Hand-over after the visit: compact air gripper

The customer makes pneumatic components on its own machining, moulding and assembly lines. It wants a small double-acting parallel gripper, worked by compressed air, to sell to builders of machines that handle small parts. It plans 10,000 a year, built in steady batches.

**Grip**
- Two fingers move equally about the centre, 8 mm apart closed and 12 mm open, each within 0.5 mm.
- At 0.5 MPa each finger must give 6.1 N opening and 3.3 N closing, 20 mm beyond the face the fingers come out of. Users grip parts from inside as well as outside.
- Payload is 30 g. Gripping repeatability is 0.01 mm.
- 180 cycles a minute.

**Abuse**
- At 0.7 MPa a finger sees 9 N along its travel at that same 20 mm point. It must also take a 10 N push lengthwise on its tip.

**Air and surroundings**
- Filtered, unlubricated air, 0.15 to 0.7 MPa, from the host's own valve. It must move reliably at the low end.
- Clean indoor machines, -10 to 60 °C.

**Room**
- Grippers stand in close rows on light arms: at most 50 mm long, 25 mm wide with the fingers open, and 12 mm thick, without jaws and fittings. At most 30 g.

**What it mates with**
- Host plate: two M3 screws 12 mm apart, 16.6 mm from the rear face, usable from either broad side. A 7 mm boss, 1.2 mm high, locates the rear (H8 fit).
- Air: two M3 fittings, both in one narrow side.
- Jaws: these sit on fingers 4 mm wide (+0/-0.05). Two M2 screws run along the travel, 2.5 and 7.5 mm from the tip.

The customer is open on how it is made and who supplies what.

**Design reasoning**

**Force from a 12 mm slice**

The opening force sets the cylinder. Two fingers at 6.1 N need 12.2 N at 0.5 MPa before any loss. A 5 mm bore gives 19.6 mm² × 0.5 = 9.8 N, so it falls short at equal travel of piston and finger. A 6 mm bore gives 28.3 × 0.5 = 14.1 N. With a 2.96 mm rod, the other side gives 21.4 × 0.5 = 10.7 N. I therefore let the full piston face open the fingers and the rod side close them.

The cylinder lies lengthwise, so its thrust must turn a corner. A 45° wedge would be simplest. With 0.6 N of seal drag and a friction of 0.15, it passes on 13.5 / 2 / tan 53.5° = 5.0 N a finger, which is short. A steeper wedge buys force with stroke, but still slides under full load.

Two bell cranks do better. Each turns on a 2 mm shaft 5.6 mm from the bore's axis, and its tip reaches 5.4 mm. The leverage is lowest with the lever square, at 5.6 / 5.4 = 1.04, so a finger gets at least 13.5 / 2 × 1.04 = 7.0 N. Pivot friction takes about 0.15 × 9.7 N × 1 mm = 1.5 N·mm out of 38, or 4 %. With fork and tip sliding as well, I estimate 6.5 N opening and 4.7 N closing. The levers swing 21° for 2 mm of finger travel, and the piston moves 2.1 mm.

**Keeping a long finger from jamming**

The 20 mm overhang rules out a plain slide. The load acts 21.7 mm from the lever's tip, and a foot that ends flush with the finger's outer face is only 7.3 mm long. The end reactions are about 3 times the load each, and at 0.15 friction they eat 2 × 0.15 × 21.7 / 7.3 = 0.89 of it. Using all the width allowed, with no end plates, would add 3 mm of foot and still lose 0.63.

So each finger rolls between two rows of four 1.5 mm balls. The foot leaves 7.3 - 6.0 = 1.3 mm free in each row, and the balls need 1 mm, half the finger's travel. At 9 N the moment is 196 N·mm. An end ball carries 196 × 2.25 / 22.5 = 19.6 N upright, or 28 N along its 45° contact, and I take 29 N. In gothic tracks of 0.8 mm radius I estimate 2400 MPa. Against 4000 MPa for steel at 55 HRC, the static safety is (4000 / 2400)³ = 4.6.

Guide and fingers are 420 stainless, metal injection moulded. Ten thousand a year pays for moulds, and the shapes are too small and busy to mill. Both tracks of a piece are broached in one stroke, so they stay parallel, and then the piece is hardened. Graded balls take up the growth.

The guide is an H in section. Its rear saddle straddles a 6.6 mm nose on the body, and its front channel holds the fingers. Only the label-side cheek is screwed down. The other stands 0.12 mm clear, so tightening cannot bend the tracks. Its position along the travel hardly matters, because the levers place the fingers.

Stamped 304 plates on both ends of each foot reach into the guide's tracks and keep the balls in. A ledge stops each plate from turning with its screw. The inner plates are countersunk, because closed fingers leave only 0.4 mm between them.

**One pin, two levers**

Both levers need the same cross pin. The rod's end is milled to a 0.9 mm blade, and each lever thins to a 0.65 mm leaf on its own side of it. One lever part then serves both hands, turned half round the bore. At 0.7 MPa each fork takes 19.8 / 2 = 9.9 N, and a fork prong sees about 10 N × 0.66 mm / 0.096 mm³ = 69 MPa. The levers are moulded 420 too, with pivot, fork and tip cut before hardening. I give each joint 0.04 mm of play to cover the scatter. That adds up to about 0.13 mm at a finger, and the grip pushes it to one side. The shafts are 420 wire, headed, hardened and centreless ground.

**Getting seals past holes**

The body is 6063, sawn from an extrusion that already has the label band, then machined and hard anodised, so the piston can run directly in it. The closing port would cut the piston seal if the seal were dragged across its edge. The front bore is therefore 6.4 mm against a free seal of 6.16 mm, and a 15° cone leads into the cylinder.

A turned brass holder guides the rod and closes that end, with the rod seal in its front. A threaded 303 ring locks both. The piston is one piece of 303, turned and then milled. A turned 6061 cap and a bought retaining ring shut the rear.

Closing ends on the cap's 2.5 mm boss, which leaves 23.4 mm² open to the air. Opening ends on a moulded TPU bumper. Grooves in both its faces let the closing air under it. Even with none there, 13.1 mm² × 0.15 MPa gives 2.0 N to start.

Each port ends in a 0.8 mm drilling, offset toward its chamber. The ports sit 1.4 mm either side of the mid-plane. The cap leaves about a third of the rear drilling open, 0.17 mm². At a 60 mm/s peak the air there moves at 28.3 × 60 / 0.17, about 10 m/s, which is no restriction. The only lines are the host's two air hoses. Flow controls belong in them.

Seals, O-rings, balls, the needle roller used as cross pin, the retaining ring and the screws are bought.

**Building and opening it**

Piston, seal, bumper, holder and rod seal are put together greased, in the open. The rod seal goes over the ramped blade before the pin is pressed in. This cartridge enters from the front, and the lock passes over the pin. Cap and ring follow from the rear. Each lever slides onto the pin and its shaft is pressed in. The fingers are loaded with balls in the guide, which is lowered over the nose with a lever tip into each socket. Two screws hold it.

For service, the guide comes off with those screws. A punch through a 1 mm vent drives each lever shaft out, and then the lock and the cartridge can leave.

**Against the brief**

- Equal movement about the centre: to be measured. One pin drives two like levers, so only play and part tolerances can part them.
- Gap closed, 8 mm within 0.5: not shown yet. Cap float of 0.05 mm and lever play can take about 0.24 mm off it. The inner screw heads, nominally 0.34 mm apart, then keep only 0.1 mm. The tolerances of cap, piston, levers, fingers and body must be added to both sums before release, and those of the inner plates and screws to the second.
- Gap open, 12 mm within 0.5: to be tested, because the bumper gives.
- Opening 6.1 N at 20 mm: to be tested. The estimate of 6.5 N is a thin margin. If it falls short, the levers need a higher ratio or the cylinder a larger bore.
- Closing 3.3 N: to be tested. The estimate is 4.7 N.
- Payload 30 g: met at 0.5 MPa with the arm still, otherwise open. At the 3.3 N rating and 0.15 friction, two fingers hold 1.0 N against 0.29 N of weight. Hard arm acceleration uses up that reserve, and at 0.15 MPa hardly any is left. The customer must tell us its users' arm acceleration and the lowest pressure they carry at.
- Repeatability 0.01 mm: to be tested. It relies on the play always settling to the same side.
- 180 cycles a minute: the air path allows it, as six 2.1 mm strokes a second average 13 mm/s; wear life in unlubricated air, on the assembly grease alone, to be tested.
- 9 N along the travel: met, with ball safety 4.6 and 43 MPa in the finger's neck, where hardened 420 yields above 1000. 10 N lengthwise: met, under 4 N upright on an end ball against the 19.6 N above.
- 0.15 to 0.7 MPa: pressure strength met, with about 1.5 MPa in the cylinder wall against a yield of about 170. Smooth motion at 0.15 MPa to be tested.
- -10 to 60 °C: to be tested, chiefly grease and nitrile seals when cold.
- Size: met, 44.8 × 22 × 10 mm, the width taken over the outer screw heads with the fingers open, against 50 × 25 × 12.
- Mass: met, 26 g against 30.
- Host, air and jaw interfaces: met. The M3 holes run right through, 12 mm apart and 16.6 mm from the rear. The 7 H8 bore is free for 1.5 mm, and the boss needs 1.2. Both M3 ports share one narrow side. The fingers are 4 +0/-0.05, with M2 holes 2.5 and 7.5 mm from the tip.
- 10,000 a year: the processes suit it; not costed.

Three weak spots remain. The ball tracks are open, so this gripper suits clean machines only. The tracks are not ground after hardening, so smooth running depends on sorting balls. The body is only 0.5 mm thick between the lock's thread and each M3 hole, though no air pressure reaches there. What screw torque it stands must be worked out before release.

design.py (build123d, millimetres) builds the pieces and their assembly, and ends with product, the parts list, where each made piece names the folder of its shop programs. Its other words: bodies: what moves as one, the first standing still; joins: how the copies of a body hold; joints: a tree, each at 0 in the pose drawn; flexible: thin and springy; stops: copies that meet at the end of a range; loops: pins that close a linkage; order: each copy with the way it comes from, and how far; show: about six seconds of the product at work; stands: false if it is held, hung or bolted down; mounted: what a wall, door or bench holds; along: threaded on before the wire is fixed; yearly: how many are made in a year; spec: the ratings, loads, sizes and flows of such a product; drives: what moves each axis; tools: tool points with their payload.

FILE: design.py
"""Compact parallel air gripper: 6 mm bore, double acting, fingers 8 mm apart closed and 12 mm open.

Gripper frame: Z along the bore from the rear face, X along the finger travel (ports on +X), Y through the thickness (label on +Y).
"""
import math

from build123d import *


# Body
WIDTH, THICK, BODY_LEN, BODY_EDGE_R = 20.0, 10.0, 22.0, 0.2
BAND_W, BAND_DEPTH = 6.6, 0.3
NOSE_LEN, NOSE_T, NOSE_R = 3.9, 6.6, 0.5
NOSE_END = BODY_LEN + NOSE_LEN
SLOT_H, SLOT_Z, SLOT_CHAMFER = 2.5, 20.0, 0.2
NOSE_SINK, NOSE_SINK_ANGLE = 0.15, 118  # a side: leads in the lever shafts and the guide screws
MOUNT_D, MOUNT_PITCH, MOUNT_X, MOUNT_Z, M3_SINK = 3.0, 0.5, 6.0, 16.6, 3.7  # M3 through, for the host's screws
PORT_D, PORT_PITCH, PORT_CORE = 3.0, 0.5, 2.5  # M3 x 0.5 air ports
PORT_Y, OPEN_PORT_Z, SHUT_PORT_Z = 1.4, 4.1, 12.0
PORT_THREAD, PORT_DEPTH = 4.8, 5.8
PASSAGE_D, PASSAGE_OFFSET, PASSAGE_DEPTH = 0.8, 0.8, 8.0  # from each port's floor into its chamber
PORTS = [(-PORT_Y, OPEN_PORT_Z), (PORT_Y, SHUT_PORT_Z)]
PASSAGES = [(-PORT_Y, OPEN_PORT_Z + PASSAGE_OFFSET), (PORT_Y, SHUT_PORT_Z - PASSAGE_OFFSET)]

# Cylinder: the piston goes in from the front, and passes the closing port's passage clear of the wall, in the holder's wider bore
BORE, HOLDER_BORE, HOLDER_BORE_Z = 6.0, 6.4, 10.7
PISTON_LEAD_ANGLE = 15.0  # the cone from the holder's bore into the cylinder; the free piston seal is 6.16 across
LEAD_IN, LEAD_IN_ANGLE = 0.3, 20.0  # the gaskets' cones open to 6.6 and 7.0, for rings that are 6.3 and 6.75 across on their grooves
PISTON_LEAD_LEN = (HOLDER_BORE - BORE) / 2 / math.tan(math.radians(PISTON_LEAD_ANGLE))
LEAD_IN_LEN = LEAD_IN / math.tan(math.radians(LEAD_IN_ANGLE))
PILOT_D, PILOT_DEPTH, PILOT_CHAMFER = 7.0, 2.6, 0.3  # 7 H8 locating bore, free to the ring
RING_GROOVE_D, RING_GROOVE_Z, RING_GROOVE_W = 7.4, 1.5, 0.5  # for a 7 mm internal retaining ring
LOCK_D, LOCK_PITCH, LOCK_THREAD_Z = 8.0, 0.5, 15.6  # M8 x 0.5
SEAT_D, SEAT_Z = LOCK_D - LOCK_PITCH, 14.2
THROAT_D = 8.2
PLUG_PLAY = 0.06

# Piston
PISTON_D, PISTON_REAR_LAND, PISTON_FRONT_LAND, PISTON_GROOVE_D, PISTON_GROOVE_W = 5.94, 1.0, 0.6, 3.4, 1.2
PISTON_LEN = PISTON_REAR_LAND + PISTON_GROOVE_W + PISTON_FRONT_LAND
ROD_BORE, ROD_PLAY = 3.0, 0.04
ROD_D = ROD_BORE - ROD_PLAY
ROD_TIP, ROD_CHAMFER = 1.5, 0.35
BLADE_T, BLADE_BACK, RAMP_ANGLE = 0.9, 2.3, 30.0  # the rod's tip and the blade's shoulders slope so, and lift the rod seal's lip as it is put on
PIN_D, PIN_LEN, PIN_CHAMFER, PIN_HOLE = 1.5, 2.5, 0.1, 1.48
BUMPER_D, BUMPER_T = 4.4, 0.8
VENTS, VENT_W, VENT_DEPTH = 3, 0.8, 0.2  # grooves in each face let the closing air under the seated bumper, whichever way round it is fitted

# Moving seals, greased: together they drag about 0.6 N opening and 0.9 N closing at 0.5 MPa, against 3.2 N of closing thrust at 0.15 MPa
PISTON_SEAL_W, PISTON_SEAL_WAIST, PISTON_SEAL_BEAD_R, PISTON_SEAL_SQUEEZE = 1.0, 0.45, 0.3, 0.08  # 6 % of its height
ROD_SEAL_D, ROD_SEAL_LEN, ROD_SEAL_POCKET, ROD_SEAL_HEEL, ROD_SEAL_LIP, ROD_SEAL_FLARE, ROD_SEAL_RELIEF = 6.0, 2.0, 2.2, 0.8, 0.3, 0.08, 0.12

# Holder, lock, cap and their gaskets
GASKET_CORD, GASKET_GROOVE_W, GASKET_GLAND = 0.8, 1.1, 0.63  # from the groove's floor to the bore: 20 % of squeeze
HOLDER_GASKET_ID, CAP_GASKET_ID = 5.0, 4.6
HOLDER_Z, HOLDER_LEN, HOLDER_FLANGE_D, HOLDER_GROOVE_Z, HOLDER_CHAMFER = 11.3, 5.5, 7.4, 0.8, 0.4
POCKET_LEAD = 0.2  # the cone into the rod seal's pocket
POCKET_LEAD_LEN = POCKET_LEAD / math.tan(math.radians(LEAD_IN_ANGLE))
LOCK_Z = HOLDER_Z + HOLDER_LEN
LOCK_LEN, LOCK_BORE, LOCK_CHAMFER, LOCK_SLOT_W, LOCK_SLOT_DEPTH = 2.8, 3.5, 0.4, 1.0, 0.8
CAP_LEN, CAP_FLANGE_D, CAP_FLANGE_T, CAP_GROOVE_Z, CAP_CHAMFER = 3.05, 6.9, 0.65, 1.4, 0.25
CAP_BOSS_D = 2.5  # stops the closing piston, and leaves the rest of its face to the opening air
CAP_Z = PILOT_DEPTH - CAP_FLANGE_T
RING_T, RING_ID, RING_OFFSET, RING_GAP, RING_LUG_D, RING_EYE_D, RING_LUG_R, RING_LUG_ANGLE = 0.4, 5.8, 0.2, 1.7, 1.6, 0.8, 2.6, 42.0
BREAK = 0.1

# Guide
GUIDE_LEN, GUIDE_EDGE_R = 8.3, 0.3
SADDLE_DEPTH, SADDLE_LIP_R = 4.2, 0.6
CHEEK_GAP = 0.12  # only the label side's cheek is screwed to the nose; the other stands clear, so nothing bends the guide and its tracks
FLOOR_T, CHANNEL_W, GUIDE_ROOT_R = 1.6, 5.0, 0.2
CHANNEL_Z = SADDLE_DEPTH + FLOOR_T
WINDOW_X, WINDOW_LEN, WINDOW_W, WINDOW_R = 5.5, 4.8, 2.2, 0.5  # the levers pass the floor here
SCREW_X, SCREW_Z, SCREW_HOLE, SCREW_SEAT_D, SCREW_SEAT_DEPTH = 8.1, 24.2, 1.8, 3.0, 0.6

# Ball tracks: four rows, picked from 1 micron grades until the fingers roll without play
# Four loose balls leave 1.3 mm of their track free for 1 mm of rolling
BALL_D, BALLS_IN_ROW, BALL_PITCH = 1.5, 4, 1.55
BALL_Y, BALL_Z = 2.25, 29.15
# Each track is a gothic arch. 9 N (0.7 MPa) at 20 mm out put 29 N and 2400 MPa on an end ball: a static safety of 4.6 at 55 HRC
TRACK_R, CONTACT_ANGLE = 0.8, 45.0

# Fingers
GAP_CLOSED, TRAVEL, LENGTH = 8.0, 2.0, 44.8
POST, POST_EDGE_R, POST_CHAMFER = 4.0, 0.25, 0.2  # 4 +0/-0.05 locates the user's jaws
POST_X = (GAP_CLOSED + POST) / 2
FOOT_GAP, FOOT_H = 0.2, 3.1
FOOT_Z = BODY_LEN + CHANNEL_Z + FOOT_GAP
SHOULDER_W, SHOULDER_H, SHOULDER_R, SHOULDER_SLOPE = 4.4, 1.0, 0.4, 15.0
NECK, NECK_R, NECK_LEN = 3.1, 1.1, 1.2
NECK_Z = FOOT_H + SHOULDER_H
POST_Z, FINGER_LEN = NECK_Z + NECK_LEN, LENGTH - FOOT_Z
JAW_D, JAW_PITCH, JAW_FIRST, JAW_SPACING, JAW_SINK = 2.0, 0.4, 2.5, 5.0, 2.8  # M2 through, for the user's jaws
JAW_HOLES = [FINGER_LEN - JAW_FIRST, FINGER_LEN - JAW_FIRST - JAW_SPACING]
SOCKET_W, SOCKET_DEPTH, SOCKET_R, SOCKET_CHAMFER = 1.8, 2.0, 0.2, 0.15

# Ball stoppers: each stands with its straight edge on a ledge of the foot, which keeps it from turning with its screw
STOPPER_T, STOPPER_W, STOPPER_R, LOBE_D, LOBE_ROOT_R = 0.5, 3.8, 0.3, 1.0, 0.1
STOPPER_HOLE, STOPPER_HOLE_Z = 1.5, 1.75
STOPPER_GAP = 0.4  # between the inner stoppers when the fingers are closed
LEDGE, LEDGE_PLAY = 0.4, 0.02
INNER_HOLE, INNER_SINK = 1.6, 2.3
FOOT_LEN = POST_X + POST / 2 - STOPPER_T - STOPPER_GAP / 2
FOOT_OUT, FOOT_IN = POST / 2, POST / 2 - FOOT_LEN
STOPPER_THREAD, STOPPER_DRILL = 2.0, 2.9  # drilled through into the socket, beyond where the lever bears

# Miniature cross-recess screws to JCIS 10-70: thread, pitch, length, head diameter, head height
GUIDE_SCREW = (1.6, 0.35, 3.0, 2.8, 0.5)
OUTER_SCREW = (1.4, 0.3, 2.0, 2.5, 0.5)
INNER_SCREW = (1.4, 0.3, 2.0, 2.0, 0.48)  # countersunk with the small type 1 head; the two heads stay 0.34 apart
INNER_SUNK = (INNER_SINK - INNER_SCREW[0]) / 2 - INNER_SCREW[4]

# Lever shafts: a light press, down to the floor of their holes
SHAFT_X, SHAFT_Z, SHAFT_HOLE, SHAFT_D, SHAFT_LEN = 5.6, 23.3, 2.0, 2.01, 6.1
SHAFT_LEAD, SHAFT_LEAD_ANGLE = 0.25, 20.0
SHAFT_CORE, SHAFT_CORE_LEN = 1.9, 0.5  # the reamer leaves the end of the hole as drilled; the shaft's cone stands in it
SHAFT_FLOOR, SHAFT_VENT = 0.4, 1.0  # a punch drives the shaft out through the vent

# Levers: right-angled bell cranks of 1.04 : 1
LEVER_T, HUB_D, HUB_FLAT, LEVER_FILLET, BORE_CHAMFER = 2.35, 3.8, 1.75, 0.3, 0.2
ARM_H, ARM_FULL, LEAF_T, FORK_END, FORK_ROOT = 3.2, 2.9, 0.65, 6.8, 5.5
TIP_REACH, TIP_D, TIP_T, TIP_NECK, TIP_ROOT = 5.4, 1.6, 1.2, 0.9, 2.8  # the tip bears on the flat of its socket, between the corner radii
LEVER_PLAY = 0.04  # at pivot, fork and tip, which are hardened at size; the grip takes it up to one side
LEVER_BORE, FORK_W, SOCKET_LEN = SHAFT_D + LEVER_PLAY, PIN_D + LEVER_PLAY, TIP_D + LEVER_PLAY

# Label, blank
LABEL_LEN, LABEL_W, LABEL_T, LABEL_R, LABEL_Z = 20.5, 5.4, 0.1, 0.8, 10.9

# Motion: each lever's tip stands in the middle of its finger's foot, and leans inward when closed
TIP_X = ROW_X = POST_X + (FOOT_OUT + FOOT_IN) / 2
SOCKET_X = TIP_X - POST_X
LEAN_CLOSED, LEAN_OPEN = (math.asin((SHAFT_X - x) / TIP_REACH) for x in (TIP_X, TIP_X + TRAVEL))
SWING = math.degrees(LEAN_CLOSED - LEAN_OPEN)
STROKE = SHAFT_X * (math.tan(LEAN_CLOSED) - math.tan(LEAN_OPEN))
TIP_Z = SHAFT_Z + TIP_REACH * math.cos(LEAN_CLOSED)
PIN_Z = SHAFT_Z - SHAFT_X * math.tan(LEAN_CLOSED)
PISTON_Z = HOLDER_Z - BUMPER_T - STROKE - PISTON_LEN
ROD_TO_PIN = PIN_Z - PISTON_Z - PISTON_LEN

FROM_BASE, ON_END = (Align.CENTER, Align.MIN), (Align.CENTER, Align.CENTER, Align.MIN)


def mouths(side, y, x, z):
    """A pair of holes, x to either side of the bore, on the face at side * y."""
    return [Plane((way * x, side * y, z), z_dir=(0, side, 0)) for way in (-1, 1)]


def turned(profile):
    """A solid of revolution about Z from (diameter, z) corners."""
    with BuildPart() as part:
        with BuildSketch(Plane.XZ):
            Polygon(*[(d / 2, z) for d, z in profile], align=None)
        revolve(axis=Axis.Z)
    return part.part


def tracks(z, stock):
    """The room round both ball rows, in the YZ plane: two facing gothic arches, each flank an arc about a centre beyond the ball's."""
    with BuildSketch() as room:
        with BuildSketch(mode=Mode.PRIVATE) as arches:
            Circle(BALL_D)
            for centre in PolarLocations(TRACK_R - BALL_D / 2, 4, CONTACT_ANGLE).locations:
                with Locations(centre):
                    Circle(TRACK_R - stock, mode=Mode.INTERSECT)
        with Locations((-BALL_Y, z), (BALL_Y, z)):
            add(arches.sketch)
    return room.sketch


def body_section():
    with BuildSketch() as section:
        RectangleRounded(WIDTH, THICK, BODY_EDGE_R)
        with Locations((0, THICK / 2)):
            Rectangle(BAND_W, 2 * BAND_DEPTH, mode=Mode.SUBTRACT)
    return section.sketch


def make_body():
    with BuildPart() as body:
        extrude(body_section(), NOSE_END)
        # nose with the lever slot
        with BuildSketch(Plane.YZ) as side:
            Rectangle(THICK + 2, BODY_LEN, align=FROM_BASE)
            Rectangle(NOSE_T, NOSE_END, align=FROM_BASE)
            fillet([v for v in side.vertices() if abs(abs(v.X) - NOSE_T / 2) < 1e-6 and v.Y > SLOT_Z], NOSE_R)
            with Locations((0, SLOT_Z)):
                Rectangle(SLOT_H, NOSE_END, align=FROM_BASE, mode=Mode.SUBTRACT)
            chamfer([v for v in side.vertices().group_by(Axis.Y)[-1] if abs(v.X) < SLOT_H], SLOT_CHAMFER)
        extrude(amount=WIDTH, both=True, mode=Mode.INTERSECT)
        # pilot, ring groove, cylinder, holder's bore and seat, lock thread and throat
        groove_end = RING_GROOVE_Z + RING_GROOVE_W
        add(turned([
            (0, 0), (PILOT_D + 2 * PILOT_CHAMFER, 0), (PILOT_D, PILOT_CHAMFER), (PILOT_D, RING_GROOVE_Z),
            (RING_GROOVE_D, RING_GROOVE_Z), (RING_GROOVE_D, groove_end), (PILOT_D, groove_end), (PILOT_D, PILOT_DEPTH),
            (BORE + 2 * LEAD_IN, PILOT_DEPTH), (BORE, PILOT_DEPTH + LEAD_IN_LEN), (BORE, HOLDER_BORE_Z - PISTON_LEAD_LEN),
            (HOLDER_BORE, HOLDER_BORE_Z), (HOLDER_BORE, SEAT_Z - LEAD_IN_LEN), (HOLDER_BORE + 2 * LEAD_IN, SEAT_Z),
            (SEAT_D, SEAT_Z), (SEAT_D, LOCK_THREAD_Z), (LOCK_D, LOCK_THREAD_Z), (LOCK_D, SLOT_Z),
            (THROAT_D, SLOT_Z), (THROAT_D, NOSE_END), (0, NOSE_END)]), mode=Mode.SUBTRACT)
        # mounting holes, countersunk from both faces
        for side in (-1, 1):
            with Locations(*mouths(side, THICK / 2, MOUNT_X, MOUNT_Z)):
                CounterSinkHole(MOUNT_D / 2, M3_SINK / 2, THICK, 90)
        # lever shafts and guide screws, from the label side into both tines
        with Locations(*mouths(1, NOSE_T / 2, SHAFT_X, SHAFT_Z)):
            CounterSinkHole(SHAFT_HOLE / 2, SHAFT_HOLE / 2 + NOSE_SINK, NOSE_T - SHAFT_FLOOR - SHAFT_CORE_LEN, NOSE_SINK_ANGLE)
            Hole(SHAFT_CORE / 2, NOSE_T - SHAFT_FLOOR)
            Hole(SHAFT_VENT / 2, NOSE_T)
        with Locations(*mouths(1, NOSE_T / 2, SCREW_X, SCREW_Z)):
            CounterSinkHole(GUIDE_SCREW[0] / 2, GUIDE_SCREW[0] / 2 + NOSE_SINK, NOSE_T, NOSE_SINK_ANGLE)
        # air ports
        with Locations(Plane.YZ.offset(WIDTH / 2)):
            with Locations(*PORTS):
                CounterSinkHole(PORT_D / 2, M3_SINK / 2, PORT_THREAD, 90)
                Hole(PORT_CORE / 2, PORT_DEPTH)
            with Locations(*PASSAGES):
                Hole(PASSAGE_D / 2, PASSAGE_DEPTH)
    return body.part


def guide_blank(stock=0.0):
    """The H-section with its windows and screw holes; stock stays on the ends and inside the screwed cheek for grinding, and in the tracks for broaching."""
    with BuildPart() as guide:
        with BuildSketch(Plane.YZ) as section:
            Rectangle(THICK, GUIDE_LEN, align=FROM_BASE)
            with Locations((NOSE_T / 2 - stock, 0)):
                Rectangle(NOSE_T + CHEEK_GAP - stock, SADDLE_DEPTH, align=(Align.MAX, Align.MIN), mode=Mode.SUBTRACT)
            with Locations((0, CHANNEL_Z)):
                Rectangle(CHANNEL_W, GUIDE_LEN, align=FROM_BASE, mode=Mode.SUBTRACT)
            fillet([v for v in section.vertices() if 1 < v.Y < GUIDE_LEN - 1], GUIDE_ROOT_R)
            fillet([v for v in section.vertices().group_by(Axis.Y)[0] if abs(v.X) < THICK / 2 - BREAK], SADDLE_LIP_R)
            add(tracks(BALL_Z - BODY_LEN, stock), mode=Mode.SUBTRACT)
        extrude(amount=WIDTH, both=True)
        with BuildPart(mode=Mode.INTERSECT) as block:
            Box(WIDTH + 2 * stock, THICK, GUIDE_LEN, align=ON_END)
            fillet(block.edges(), GUIDE_EDGE_R)
        with BuildSketch(Plane.XY.offset(SADDLE_DEPTH)):
            with Locations((-WINDOW_X, 0), (WINDOW_X, 0)):
                RectangleRounded(WINDOW_LEN, WINDOW_W, WINDOW_R)
        extrude(amount=FLOOR_T, mode=Mode.SUBTRACT)
        with Locations(*mouths(1, THICK / 2, SCREW_X, SCREW_Z - BODY_LEN)):
            CounterBoreHole(SCREW_HOLE / 2, SCREW_SEAT_D / 2, SCREW_SEAT_DEPTH, THICK / 2)
    return guide.part


def make_guide():
    return guide_blank()


def finger_blank(stock=0.0):
    """Foot, neck and post without the tapped holes; stock stays on the post for grinding, and in tracks and socket for broaching."""
    with BuildPart() as finger:
        with BuildSketch(Plane.XZ) as foot:
            step = FOOT_OUT - SHOULDER_W
            root = step - SHOULDER_H * math.tan(math.radians(SHOULDER_SLOPE))
            Polygon((FOOT_IN, 0), (FOOT_OUT, 0), (FOOT_OUT, NECK_Z), (step, NECK_Z), (root, FOOT_H), (FOOT_IN, FOOT_H), align=None)
            fillet(foot.vertices().sort_by_distance((root, FOOT_H, 0))[0], SHOULDER_R)
            fillet([*foot.vertices().group_by(Axis.Y)[-1], foot.vertices().sort_by_distance((FOOT_IN, FOOT_H, 0))[0]], POST_EDGE_R)
            with Locations((SOCKET_X, 0)):
                Rectangle(FOOT_LEN + 2 * LEDGE, LEDGE, align=FROM_BASE)
        extrude(amount=POST / 2, both=True)
        with BuildSketch(Plane.XY.offset(NECK_Z)):
            RectangleRounded(NECK, NECK, NECK_R)
        extrude(amount=NECK_LEN)
        with BuildSketch(Plane.XY.offset(POST_Z)):
            RectangleRounded(POST + 2 * stock, POST + 2 * stock, POST_EDGE_R + 2 * stock)
        extrude(amount=FINGER_LEN + stock - POST_Z)
        chamfer(finger.edges().group_by(Axis.Z)[-1], POST_CHAMFER + 2 * stock)
        with BuildSketch(Plane.YZ):
            add(tracks(BALL_Z - FOOT_Z, stock))
        extrude(amount=FOOT_LEN, both=True, mode=Mode.SUBTRACT)
        with BuildSketch():
            with Locations((SOCKET_X, 0)):
                RectangleRounded(SOCKET_LEN - 2 * stock, SOCKET_W - 2 * stock, SOCKET_R)
        extrude(amount=SOCKET_DEPTH, mode=Mode.SUBTRACT)
        chamfer(finger.faces().sort_by(Axis.Z)[0].inner_wires()[0].edges(), SOCKET_CHAMFER)
    return finger.part


def make_finger():
    thread, pitch = OUTER_SCREW[:2]
    with BuildPart() as finger:
        add(finger_blank())
        for way, foot_end in ((1, FOOT_OUT), (-1, FOOT_IN)):
            with Locations(*[Plane((way * POST / 2, 0, z), z_dir=(way, 0, 0)) for z in JAW_HOLES]):
                CounterSinkHole(JAW_D / 2, JAW_SINK / 2, POST, 90)
            with Locations(Plane((foot_end, 0, STOPPER_HOLE_Z), z_dir=(way, 0, 0))):
                Hole(thread / 2, STOPPER_THREAD)
                Hole((thread - pitch) / 2, STOPPER_DRILL)
    return finger.part


def stopper_outline():
    """Its lobes reach into the guide's tracks; the origin is the screw hole."""
    with BuildSketch() as outline:
        with Locations((0, LEDGE + LEDGE_PLAY - STOPPER_HOLE_Z)):
            Rectangle(STOPPER_W, FOOT_H - LEDGE - LEDGE_PLAY, align=FROM_BASE)
        fillet(outline.vertices().group_by(Axis.Y)[-1], STOPPER_R)
        with Locations((0, BALL_Z - FOOT_Z - STOPPER_HOLE_Z)):
            SlotCenterToCenter(2 * BALL_Y, LOBE_D)
        fillet([v for v in outline.vertices() if abs(abs(v.X) - STOPPER_W / 2) < 1e-6 and v.Y < LOBE_D / 2], LOBE_ROOT_R)
    return outline.sketch


def make_outer_stopper():
    with BuildPart() as stopper:
        extrude(stopper_outline(), STOPPER_T)
        Hole(STOPPER_HOLE / 2)
    return stopper.part


def make_inner_stopper():
    with BuildPart() as stopper:
        extrude(stopper_outline(), STOPPER_T)
        with Locations((0, 0, STOPPER_T)):
            CounterSinkHole(INNER_HOLE / 2, INNER_SINK / 2, STOPPER_T, 90)
    return stopper.part


def lever_blank(stock=0.0):
    """Pivot at the origin, fork toward -X, tip toward +Y. The fork is a leaf on one side of the rod's blade. Stock stays in pivot and fork, and on the tip."""
    with BuildPart() as lever:
        with BuildSketch():
            Circle(HUB_D / 2)
            with Locations((HUB_FLAT, 0)):
                Rectangle(HUB_D, HUB_D, align=(Align.MIN, Align.CENTER), mode=Mode.SUBTRACT)
            Rectangle(ARM_FULL, ARM_H, align=(Align.MAX, Align.CENTER))
        extrude(amount=LEVER_T / 2, both=True)
        with BuildSketch(Plane.XY.offset(-LEVER_T / 2)) as leaf:
            Rectangle(FORK_END, ARM_H, align=(Align.MAX, Align.CENTER))
            with Locations((-FORK_END, 0)):
                SlotCenterToCenter(2 * (FORK_END - FORK_ROOT), FORK_W - 2 * stock, mode=Mode.SUBTRACT)
            fillet(leaf.vertices().group_by(Axis.X)[0], LEVER_FILLET)
        extrude(amount=LEAF_T)
        with BuildSketch() as arm:
            neck_y = TIP_REACH - TIP_D / 4
            Polygon((-TIP_ROOT / 2, 0), (TIP_ROOT / 2, 0), (TIP_NECK / 2, neck_y), (-TIP_NECK / 2, neck_y), align=None)
            with Locations((0, TIP_REACH)):
                Circle((TIP_D + stock) / 2)
            fillet([v for v in arm.vertices() if TIP_REACH - TIP_D < v.Y < neck_y], LEVER_FILLET)
        extrude(amount=TIP_T / 2, both=True)
        with Locations(Plane.XY.offset(LEVER_T / 2), Plane.YX.offset(LEVER_T / 2)):
            CounterSinkHole(LEVER_BORE / 2 - 2 * stock, LEVER_BORE / 2 + BORE_CHAMFER, LEVER_T, 90)
    return lever.part


def make_lever():
    return lever_blank()


def pin(d, length, lead, angle):
    """A pin about the origin, with a cone at each end that takes lead off its radius."""
    end, cone = length / 2, lead / math.tan(math.radians(angle))
    return turned([(0, -end), (d - 2 * lead, -end), (d, cone - end), (d, end - cone), (d - 2 * lead, end), (0, end)])


def make_lever_shaft():
    return pin(SHAFT_D, SHAFT_LEN, SHAFT_LEAD, SHAFT_LEAD_ANGLE)


def make_rod_pin():
    return pin(PIN_D, PIN_LEN, PIN_CHAMFER, 45)


def make_piston():
    pin_z, groove_end, slope = PISTON_LEN + ROD_TO_PIN, PISTON_REAR_LAND + PISTON_GROOVE_W, math.tan(math.radians(RAMP_ANGLE))
    end, root = pin_z + ROD_TIP, pin_z - BLADE_BACK
    with BuildPart() as piston:
        add(turned([
            (0, 0), (PISTON_D - 4 * BREAK, 0), (PISTON_D, 2 * BREAK), (PISTON_D, PISTON_REAR_LAND), (PISTON_GROOVE_D, PISTON_REAR_LAND),
            (PISTON_GROOVE_D, groove_end), (PISTON_D, groove_end), (PISTON_D, PISTON_LEN - BREAK), (PISTON_D - 2 * BREAK, PISTON_LEN),
            (ROD_D, PISTON_LEN), (ROD_D, end - ROD_CHAMFER / slope), (ROD_D - 2 * ROD_CHAMFER, end), (0, end)]))
        # two flats, each running out in a ramp, leave the blade that carries the pin
        with BuildSketch(Plane.YZ):
            Polygon((BLADE_T / 2, root), (ROD_BORE / 2, root - (ROD_BORE - BLADE_T) / 2 / slope), (ROD_BORE / 2, end), (BLADE_T / 2, end), align=None)
            mirror(about=Plane.YZ)
        extrude(amount=ROD_D, both=True, mode=Mode.SUBTRACT)
        with Locations(Plane((0, 0, pin_z), z_dir=(0, 1, 0))):
            Hole(PIN_HOLE / 2)
    return piston.part


def make_holder():
    spigot, floor, flange_z, groove_end = HOLDER_BORE - PLUG_PLAY, HOLDER_BORE - 2 * GASKET_GLAND, SEAT_Z - HOLDER_Z, HOLDER_GROOVE_Z + GASKET_GROOVE_W
    pocket_z = HOLDER_LEN - ROD_SEAL_POCKET
    return turned([
        (ROD_BORE + 4 * BREAK, 0), (spigot - 2 * HOLDER_CHAMFER, 0), (spigot, HOLDER_CHAMFER), (spigot, HOLDER_GROOVE_Z),
        (floor, HOLDER_GROOVE_Z), (floor, groove_end), (spigot, groove_end), (spigot, flange_z),
        (HOLDER_FLANGE_D, flange_z), (HOLDER_FLANGE_D, HOLDER_LEN - BREAK), (HOLDER_FLANGE_D - 2 * BREAK, HOLDER_LEN),
        (ROD_SEAL_D + 2 * POCKET_LEAD, HOLDER_LEN), (ROD_SEAL_D, HOLDER_LEN - POCKET_LEAD_LEN), (ROD_SEAL_D, pocket_z), (ROD_BORE, pocket_z), (ROD_BORE, 2 * BREAK)])


def make_holder_lock():
    with BuildPart() as lock:
        Cylinder(LOCK_D / 2, LOCK_LEN, align=ON_END)
        chamfer(lock.edges().filter_by(GeomType.CIRCLE), LOCK_CHAMFER)
        Hole(LOCK_BORE / 2)
        with BuildSketch(Plane.XY.offset(LOCK_LEN)):
            Rectangle(2 * LOCK_D, LOCK_SLOT_W)
        extrude(amount=-LOCK_SLOT_DEPTH, mode=Mode.SUBTRACT)
    return lock.part


def make_cap():
    spigot, floor, groove_end, stop = BORE - PLUG_PLAY, BORE - 2 * GASKET_GLAND, CAP_GROOVE_Z + GASKET_GROOVE_W, PISTON_Z - CAP_Z
    return turned([
        (0, 0), (CAP_FLANGE_D - 2 * BREAK, 0), (CAP_FLANGE_D, BREAK), (CAP_FLANGE_D, CAP_FLANGE_T), (spigot, CAP_FLANGE_T),
        (spigot, CAP_GROOVE_Z), (floor, CAP_GROOVE_Z), (floor, groove_end), (spigot, groove_end),
        (spigot, CAP_LEN - CAP_CHAMFER), (spigot - 2 * CAP_CHAMFER, CAP_LEN), (CAP_BOSS_D, CAP_LEN), (CAP_BOSS_D, stop), (0, stop)])


def make_bumper():
    with BuildPart() as bumper:
        with BuildSketch():
            Circle(BUMPER_D / 2)
            Circle((ROD_D - BREAK) / 2, mode=Mode.SUBTRACT)
        extrude(amount=BUMPER_T)
        # the grooves of one face lie between those of the other
        for z, first in ((0, 90), (BUMPER_T - VENT_DEPTH, -90)):
            with BuildSketch(Plane.XY.offset(z)):
                with PolarLocations(BUMPER_D / 2, VENTS, first):
                    Rectangle(BUMPER_D / 2, VENT_W)
            extrude(amount=VENT_DEPTH, mode=Mode.SUBTRACT)
    return bumper.part


def make_label():
    with BuildPart() as label:
        with BuildSketch():
            RectangleRounded(LABEL_W, LABEL_LEN, LABEL_R)
        extrude(amount=LABEL_T)
    return label.part


def o_ring(bore, cord):
    with BuildPart() as ring:
        Torus((bore + cord) / 2, cord / 2)
    return ring.part


def make_piston_seal():
    """A waisted ring for both directions: a foot on the groove's floor, a thin web, and a narrow round bead on the bore."""
    floor, crest = PISTON_GROOVE_D / 2, BORE / 2 + PISTON_SEAL_SQUEEZE
    with BuildPart() as seal:
        with BuildSketch(Plane.XZ):
            with Locations((floor + PISTON_SEAL_BEAD_R, 0)):
                SlotOverall(PISTON_SEAL_W, 2 * PISTON_SEAL_BEAD_R, rotation=90)
                Rectangle(crest - floor - 2 * PISTON_SEAL_BEAD_R, PISTON_SEAL_WAIST, align=(Align.MIN, Align.CENTER))
            with Locations((crest - PISTON_SEAL_BEAD_R, 0)):
                Circle(PISTON_SEAL_BEAD_R)
        revolve(axis=Axis.Z)
    return seal.part


def make_holder_gasket():
    return o_ring(HOLDER_GASKET_ID, GASKET_CORD)


def make_cap_gasket():
    return o_ring(CAP_GASKET_ID, GASKET_CORD)


def make_rod_seal():
    """A U-cup with thin lips toward the pressure; only their edges touch, and the heel stands clear of the rod."""
    inner, outer, heel = ROD_D - 2 * ROD_SEAL_FLARE, ROD_SEAL_D + 2 * ROD_SEAL_FLARE, ROD_D + 2 * ROD_SEAL_RELIEF
    root = ROD_SEAL_LEN - ROD_SEAL_HEEL
    return turned([
        (inner + 2 * BREAK, 0), (inner + 2 * ROD_SEAL_LIP, 0), (heel + 2 * ROD_SEAL_LIP, root), (ROD_SEAL_D - 2 * ROD_SEAL_LIP, root),
        (outer - 2 * ROD_SEAL_LIP, 0), (outer - 2 * BREAK, 0), (outer, 2 * BREAK), (ROD_SEAL_D, root), (ROD_SEAL_D, ROD_SEAL_LEN),
        (heel, ROD_SEAL_LEN), (heel, root), (inner, 2 * BREAK)])


def make_retaining_ring():
    with BuildPart() as ring:
        with BuildSketch():
            Circle(RING_GROOVE_D / 2)
            with Locations((0, RING_OFFSET)):
                Circle(RING_ID / 2, mode=Mode.SUBTRACT)
            with Locations((0, RING_GROOVE_D / 2)):
                Rectangle(2 * RING_GAP, RING_GROOVE_D / 2, mode=Mode.SUBTRACT)
            with PolarLocations(RING_LUG_R, 2, 90 - RING_LUG_ANGLE, 2 * RING_LUG_ANGLE, endpoint=True):
                Circle(RING_LUG_D / 2)
                Circle(RING_EYE_D / 2, mode=Mode.SUBTRACT)
        extrude(amount=RING_T)
    return ring.part


def make_ball():
    with BuildPart() as ball:
        Sphere(BALL_D / 2)
    return ball.part


def screw(d, pitch, length, head_d, head_h, countersunk=False):
    """Shank toward -Z from the bearing face (countersunk: from the top of the head), with a cross recess."""
    top = 0 if countersunk else head_h
    with BuildPart() as part:
        with BuildSketch(Plane.XZ) as half:
            head = [(d / 2, -head_h), (head_d / 2, (head_d - d) / 2 - head_h), (head_d / 2, 0)] if countersunk else [(d / 2, 0), (head_d / 2, 0), (head_d / 2, top)]
            Polygon((0, -length), ((d - pitch) / 2, -length), (d / 2, pitch / 2 - length), *head, (0, top), align=None)
            if not countersunk:
                fillet(half.vertices().sort_by_distance((head_d / 2, top, 0))[0], 0.6 * head_h)
        revolve(axis=Axis.Z)
        for plane in (Plane.XZ, Plane.YZ):
            with BuildSketch(plane):
                Polygon((-0.52 * d, top), (-0.15 * d, top - 0.45 * d), (0.15 * d, top - 0.45 * d), (0.52 * d, top), align=None)
            extrude(amount=0.11 * d, both=True, mode=Mode.SUBTRACT)
    return part.part


def make_guide_screw():
    return screw(*GUIDE_SCREW)


def make_outer_screw():
    return screw(*OUTER_SCREW)


def make_inner_screw():
    return screw(*INNER_SCREW, countersunk=True)


LYING = Plane(origin=(0, 0, THICK / 2), x_dir=(0, -1, 0), z_dir=(-1, 0, 0)).location
SIDES = [LYING, LYING * Rot(0, 0, 180)]  # near, far
FINGER_AT = Pos(POST_X, 0, FOOT_Z)
LEVER_AT = Pos(SHAFT_X, 0, SHAFT_Z) * Rot(90, 0, 0) * Rot(0, 0, math.degrees(LEAN_CLOSED))
OUTER_END = FINGER_AT * Plane((FOOT_OUT, 0, STOPPER_HOLE_Z), x_dir=(0, 1, 0), z_dir=(1, 0, 0)).location
INNER_END = FINGER_AT * Plane((FOOT_IN, 0, STOPPER_HOLE_Z), x_dir=(0, -1, 0), z_dir=(-1, 0, 0)).location
BALL_XS = [ROW_X + (k - (BALLS_IN_ROW - 1) / 2) * BALL_PITCH for k in range(BALLS_IN_ROW)]
SCREW_SEATS = [LYING * Pos(x, THICK / 2 - SCREW_SEAT_DEPTH, SCREW_Z) * Rot(-90, 0, 0) for x in (SCREW_X, -SCREW_X)]
SHAFT_SEATS = [LYING * Pos(x, SHAFT_FLOOR + (SHAFT_LEN - NOSE_T) / 2, SHAFT_Z) * Rot(90, 0, 0) for x in (SHAFT_X, -SHAFT_X)]


def on_bore(z):
    return LYING * Pos(0, 0, z)


def point(x, y, z):
    return [-z, -x, y + THICK / 2]


if __name__ == "__main__":
    finger, lever, shaft, ball = make_finger(), make_lever(), make_lever_shaft(), make_ball()
    outer_stopper, inner_stopper = make_outer_stopper(), make_inner_stopper()
    guide_screw, outer_screw, inner_screw = make_guide_screw(), make_outer_screw(), make_inner_screw()
    assembly = Compound(children=[
        LYING * make_body(),  # Body-1
        LYING * Pos(0, THICK / 2 - BAND_DEPTH, LABEL_Z) * Rot(-90, 0, 0) * make_label(),  # Label-1
        on_bore(HOLDER_Z) * make_holder(),  # Holder-1
        on_bore(HOLDER_Z + HOLDER_GROOVE_Z + GASKET_GROOVE_W / 2) * make_holder_gasket(),  # Holder gasket-1
        on_bore(LOCK_Z - ROD_SEAL_LEN) * make_rod_seal(),  # Rod seal-1
        on_bore(LOCK_Z) * make_holder_lock(),  # Holder lock-1
        on_bore(PISTON_Z) * make_piston(),  # Piston-1
        on_bore(PISTON_Z + PISTON_REAR_LAND + PISTON_GROOVE_W / 2) * make_piston_seal(),  # Piston seal-1
        on_bore(PISTON_Z + PISTON_LEN) * make_bumper(),  # Bumper-1
        on_bore(PIN_Z) * Rot(90, 0, 0) * make_rod_pin(),  # Rod pin-1
        on_bore(CAP_Z) * make_cap(),  # Cap-1
        on_bore(CAP_Z + CAP_GROOVE_Z + GASKET_GROOVE_W / 2) * make_cap_gasket(),  # Cap gasket-1
        on_bore(CAP_Z - RING_T) * make_retaining_ring(),  # Retaining ring-1
        *[side * LEVER_AT * lever for side in SIDES],  # Lever
        *[seat * shaft for seat in SHAFT_SEATS],  # Lever shaft
        on_bore(BODY_LEN) * make_guide(),  # Guide-1
        *[seat * Rot(0, 0, turn) * guide_screw for seat, turn in zip(SCREW_SEATS, (0, 30))],  # Guide screw
        *[side * FINGER_AT * finger for side in SIDES],  # Finger
        *[side * Pos(x, y, BALL_Z) * ball for side in SIDES for y in (BALL_Y, -BALL_Y) for x in BALL_XS],  # Ball
        *[side * OUTER_END * outer_stopper for side in SIDES],  # Outer stopper
        *[side * INNER_END * inner_stopper for side in SIDES],  # Inner stopper
        *[side * OUTER_END * Pos(0, 0, STOPPER_T) * Rot(0, 0, 30) * outer_screw for side in SIDES],  # Outer stopper screw
        *[side * INNER_END * Pos(0, 0, STOPPER_T - INNER_SUNK) * inner_screw for side in SIDES],  # Inner stopper screw
    ])

FRONT, REAR, UP = [-1, 0, 0], [1, 0, 0], [0, 0, 1]
THRUST, GRIP, GRIP_POINT = 14.1, 6.1, 20.0  # at 0.5 MPa: the piston's push, each finger's opening force, and how far from the guide that is rated
TOP_THRUST, TOP_GRIP = 19.8, 9.0  # at 0.7 MPa
HANDS = [("near", 1, 1), ("far", 2, -1)]  # name, copy, sign of X
SIN, COS = math.sin(LEAN_CLOSED), math.cos(LEAN_CLOSED)


def balls(n):
    return [f"Ball-{2 * BALLS_IN_ROW * (n - 1) + k + 1}" for k in range(2 * BALLS_IN_ROW)]


def bought_screw(name, size, countersunk=False):
    d, pitch, length, _, head_h = size
    return {"bought": f"JCIS 10-70 {name} screw M{d:g}x{length:g}, cross recess, A2, thread-locker coated", "material": "stainless steel 304", "finish": "stainless steel",
            "threads": [{"male": True, "d": d, "pitch": pitch, "from": [0, 0, -head_h if countersunk else 0], "to": [0, 0, -length]}]}


product = {
    "name": "Compact parallel air gripper, 6 mm bore",
    "yearly": 10000,
    "pieces": {
        "Body": {"folder": "body", "material": "aluminium 6063-T6", "finish": "anodised aluminium",
                 "threads": [{"male": False, "d": LOCK_D, "pitch": LOCK_PITCH, "from": [0, 0, SLOT_Z], "to": [0, 0, LOCK_THREAD_Z]}]},
        "Guide": {"folder": "guide", "material": "stainless steel 420", "finish": "#8f8e8a steel"},
        "Finger": {"folder": "finger", "material": "stainless steel 420", "finish": "stainless steel"},
        "Lever": {"folder": "lever", "material": "stainless steel 420", "finish": "stainless steel"},
        "Lever shaft": {"folder": "lever_shaft", "material": "stainless steel 420", "finish": "stainless steel"},
        "Piston": {"folder": "piston", "material": "stainless steel 303", "finish": "stainless steel"},
        "Holder": {"folder": "holder", "material": "brass C360", "finish": "nickel"},
        "Holder lock": {"folder": "holder_lock", "material": "stainless steel 303", "finish": "stainless steel",
                        "threads": [{"male": True, "d": LOCK_D, "pitch": LOCK_PITCH, "from": [0, 0, 0], "to": [0, 0, LOCK_LEN]}]},
        "Cap": {"folder": "cap", "material": "aluminium 6061-T6", "finish": "anodised aluminium"},
        "Outer stopper": {"folder": "outer_stopper", "material": "stainless steel 304", "finish": "stainless steel"},
        "Inner stopper": {"folder": "inner_stopper", "material": "stainless steel 304", "finish": "stainless steel"},
        "Bumper": {"folder": "bumper", "material": "TPU", "finish": "#c8a050 plastic"},
        "Label": {"folder": "label", "material": "PET", "finish": "#d9d9dd plastic"},
        "Piston seal": {"bought": f"low-friction pneumatic piston seal, waisted profile, {BORE:g} x {PISTON_GROOVE_D:g} x {PISTON_SEAL_W:g}, NBR", "material": "rubber NBR", "finish": "black rubber"},
        "Holder gasket": {"bought": f"ORING {HOLDER_GASKET_ID:g}x{GASKET_CORD:g}", "material": "rubber NBR"},
        "Cap gasket": {"bought": f"ORING {CAP_GASKET_ID:g}x{GASKET_CORD:g}", "material": "rubber NBR"},
        "Rod seal": {"bought": f"low-friction pneumatic U-cup rod seal {ROD_BORE:g} x {ROD_SEAL_D:g} x {ROD_SEAL_LEN:g}, NBR", "material": "rubber NBR", "finish": "black rubber"},
        "Retaining ring": {"bought": "internal retaining ring (circlip) 7 x 0.4, phosphated", "material": "spring steel", "finish": "blackened steel", "flexible": True},
        "Rod pin": {"bought": "needle roller 1.5 x 2.5, hardened and ground", "material": "bearing steel 100Cr6", "finish": "steel"},
        "Ball": {"bought": f"BALL {BALL_D:g}"},
        "Guide screw": bought_screw("pan head", GUIDE_SCREW),
        "Outer stopper screw": bought_screw("pan head", OUTER_SCREW),
        "Inner stopper screw": bought_screw("countersunk", INNER_SCREW, countersunk=True),
    },
    "bodies": {
        "body": ["Body-1"],
        "piston": ["Piston-1", "Piston seal-1", "Bumper-1", "Rod pin-1"],
        **{f"{hand} lever": [f"Lever-{n}"] for hand, n, _ in HANDS},
        **{f"{hand} finger": [f"{name}-{n}" for name in ("Finger", "Outer stopper", "Inner stopper", "Outer stopper screw", "Inner stopper screw")] + balls(n) for hand, n, _ in HANDS},
    },
    "joins": [
        ["Rod pin-1", "Piston-1", "press"],
        ["Bumper-1", "Piston-1", "press"],  # stretched over the rod
        ["Holder lock-1", "Body-1", "glue"],  # anaerobic thread locker
        ["Lever shaft-1", "Body-1", "press"],
        ["Lever shaft-2", "Body-1", "press"],
        ["Label-1", "Body-1", "glue"],
    ],
    "joints": [
        {"name": "piston", "type": "slide", "on": "body", "moves": "piston", "at": point(0, 0, HOLDER_Z), "axis": FRONT, "range": [0, STROKE]},
        *[{"name": f"{hand} lever", "type": "hinge", "on": "body", "moves": f"{hand} lever", "at": point(s * SHAFT_X, 0, SHAFT_Z), "axis": [0, 0, s], "range": [0, SWING]} for hand, _, s in HANDS],
        *[{"name": f"{hand} finger", "type": "slide", "on": "body", "moves": f"{hand} finger", "at": point(s * ROW_X, 0, BALL_Z), "axis": [0, -s, 0], "range": [0, TRAVEL]} for hand, _, s in HANDS],
    ],
    "loops": [
        *[{"between": [f"{hand} lever", "piston"], "type": "slot", "at": point(0, 0, PIN_Z), "axis": UP, "along": [-SIN, -s * COS, 0]} for hand, _, s in HANDS],
        *[{"between": [f"{hand} finger", f"{hand} lever"], "type": "slot", "at": point(s * TIP_X, 0, TIP_Z), "axis": UP, "along": FRONT} for hand, _, s in HANDS],
    ],
    "stops": [
        {"joint": "piston", "at": 0, "between": ["Piston-1", "Cap-1"]},
        {"joint": "piston", "at": STROKE, "between": ["Bumper-1", "Holder-1"]},
    ],
    # 28.3 mm2 of piston give 14.1 N at 0.5 MPa and 19.8 N at 0.7 MPa; the host's 5/2 valve feeds the two ports
    "drives": [{"joint": "piston", "by": ["Body-1", "Piston-1"], "rated": THRUST, "peak": TOP_THRUST, "speed": 60}],
    "tools": [{"on": "Finger-1", "at": point(GAP_CLOSED / 2, 0, LENGTH - JAW_FIRST), "payload_kg": 0.03}],
    "order": [
        {"put": ["Body-1"]},
        {"group": "holder", "steps": [
            {"put": ["Holder-1"]},
            {"put": ["Holder gasket-1"], "from": REAR, "travel": 4}]},
        # Built greased and in the open: the rod seal goes over the bare, ramped blade, and only then is the pin pressed in, down to the floor of its nest
        {"group": "cartridge", "steps": [
            {"put": ["Piston-1"]},
            {"put": ["Piston seal-1"], "from": REAR, "travel": 4},
            {"put": ["Bumper-1"], "from": FRONT, "travel": 16},
            {"put": ["@holder"], "from": FRONT, "travel": 14},
            {"put": ["Rod seal-1"], "from": FRONT, "travel": 10},
            {"put": ["Rod pin-1"], "from": UP, "travel": 5}]},
        {"put": ["@cartridge"], "from": FRONT, "travel": 22},
        {"put": ["Holder lock-1"], "from": FRONT, "travel": 10},
        {"group": "cap", "steps": [
            {"put": ["Cap-1"]},
            {"put": ["Cap gasket-1"], "from": FRONT, "travel": 4}]},
        {"put": ["@cap"], "from": REAR, "travel": 6},
        {"put": ["Retaining ring-1"], "from": REAR, "travel": 3},
        # A lever is held by its tip and slid in until its fork's root meets the pin; the shaft's cone and the bore's chamfer draw it the last 0.3
        *[step for _, n, s in HANDS for step in (
            {"put": [f"Lever-{n}"], "from": [-SIN, -s * COS, 0], "travel": 13},
            {"put": [f"Lever shaft-{n}"], "from": UP, "travel": 9})],
        *[{"group": f"{hand} finger", "steps": [
            {"put": [f"Finger-{n}"]},
            {"put": [f"Inner stopper-{n}"], "from": [0, s, 0], "travel": 3},
            {"put": [f"Inner stopper screw-{n}"], "from": [0, s, 0], "travel": 4}]} for hand, n, s in HANDS],
        {"group": "slide", "steps": [
            {"put": ["Guide-1"]},
            *[step for hand, n, s in HANDS for step in (
                {"put": [f"@{hand} finger"], "from": [0, -s, 0], "travel": 11},
                *[{"put": [upper, lower], "from": [0, -s, 0], "travel": 10} for upper, lower in zip(balls(n), balls(n)[BALLS_IN_ROW:])],
                {"put": [f"Outer stopper-{n}"], "from": [0, -s, 0], "travel": 4},
                {"put": [f"Outer stopper screw-{n}"], "from": [0, -s, 0], "travel": 5})]]},
        {"put": ["@slide"], "from": FRONT, "travel": 9},
        {"put": ["Guide screw-1", "Guide screw-2"], "from": UP, "travel": 5},
        {"put": ["Label-1"], "from": UP, "travel": 3},
    ],
    "show": [
        {"move": {"piston": STROKE}, "seconds": 1.2},
        {"move": {"piston": 0}, "seconds": 1.2},
        {"move": {"piston": STROKE}, "seconds": 0.8},
        {"move": {"piston": STROKE / 2}, "seconds": 0.8},
        {"move": {"piston": STROKE}, "seconds": 0.8},
        {"move": {"piston": 0}, "seconds": 1.2},
    ],
    "stands": False,
    "mounted": ["Body-1"],
    "spec": {
        "size": [LENGTH, WIDTH, THICK],
        "grams": 26,
        "mates": [["Body-1", "M3"], ["Finger-1", "M2"], ["Finger-2", "M2"]],
        # Both fingers push at once, so each has half of the piston's force; 0.6 N of seal drag and greased levers leave each about 6.5 N
        "work": [{"drive": "piston", "by": "fluid", "out": f"{hand} finger", "travel": TRAVEL, "newtons": GRIP, "rated": THRUST / 2} for hand, _, _ in HANDS],
        "loads": [
            {"in": "Body-1", "bar": 7},
            *[{"on": f"Finger-{n}", "newtons": TOP_GRIP, "way": [0, s, 0], "at": point(s * (POST_X + POST / 2), 0, BODY_LEN + GUIDE_LEN + GRIP_POINT)} for _, n, s in HANDS],
            *[{"on": f"Finger-{n}", "newtons": 10, "way": REAR, "at": point(s * POST_X, 0, LENGTH)} for _, n, s in HANDS],
        ],
        "flows": [
            {"of": "air", "bar": 7, "in": point(WIDTH / 2 - 1, *PORTS[0]), "out": point(-(BORE + CAP_BOSS_D) / 4, 0, (CAP_Z + CAP_LEN + PISTON_Z) / 2), "bore": PASSAGE_D},
            {"of": "air", "bar": 7, "in": point(WIDTH / 2 - 1, *PORTS[1]), "out": point(-(BORE + ROD_D) / 4, 0, HOLDER_Z - STROKE / 2), "bore": PASSAGE_D},
        ],
    },
}
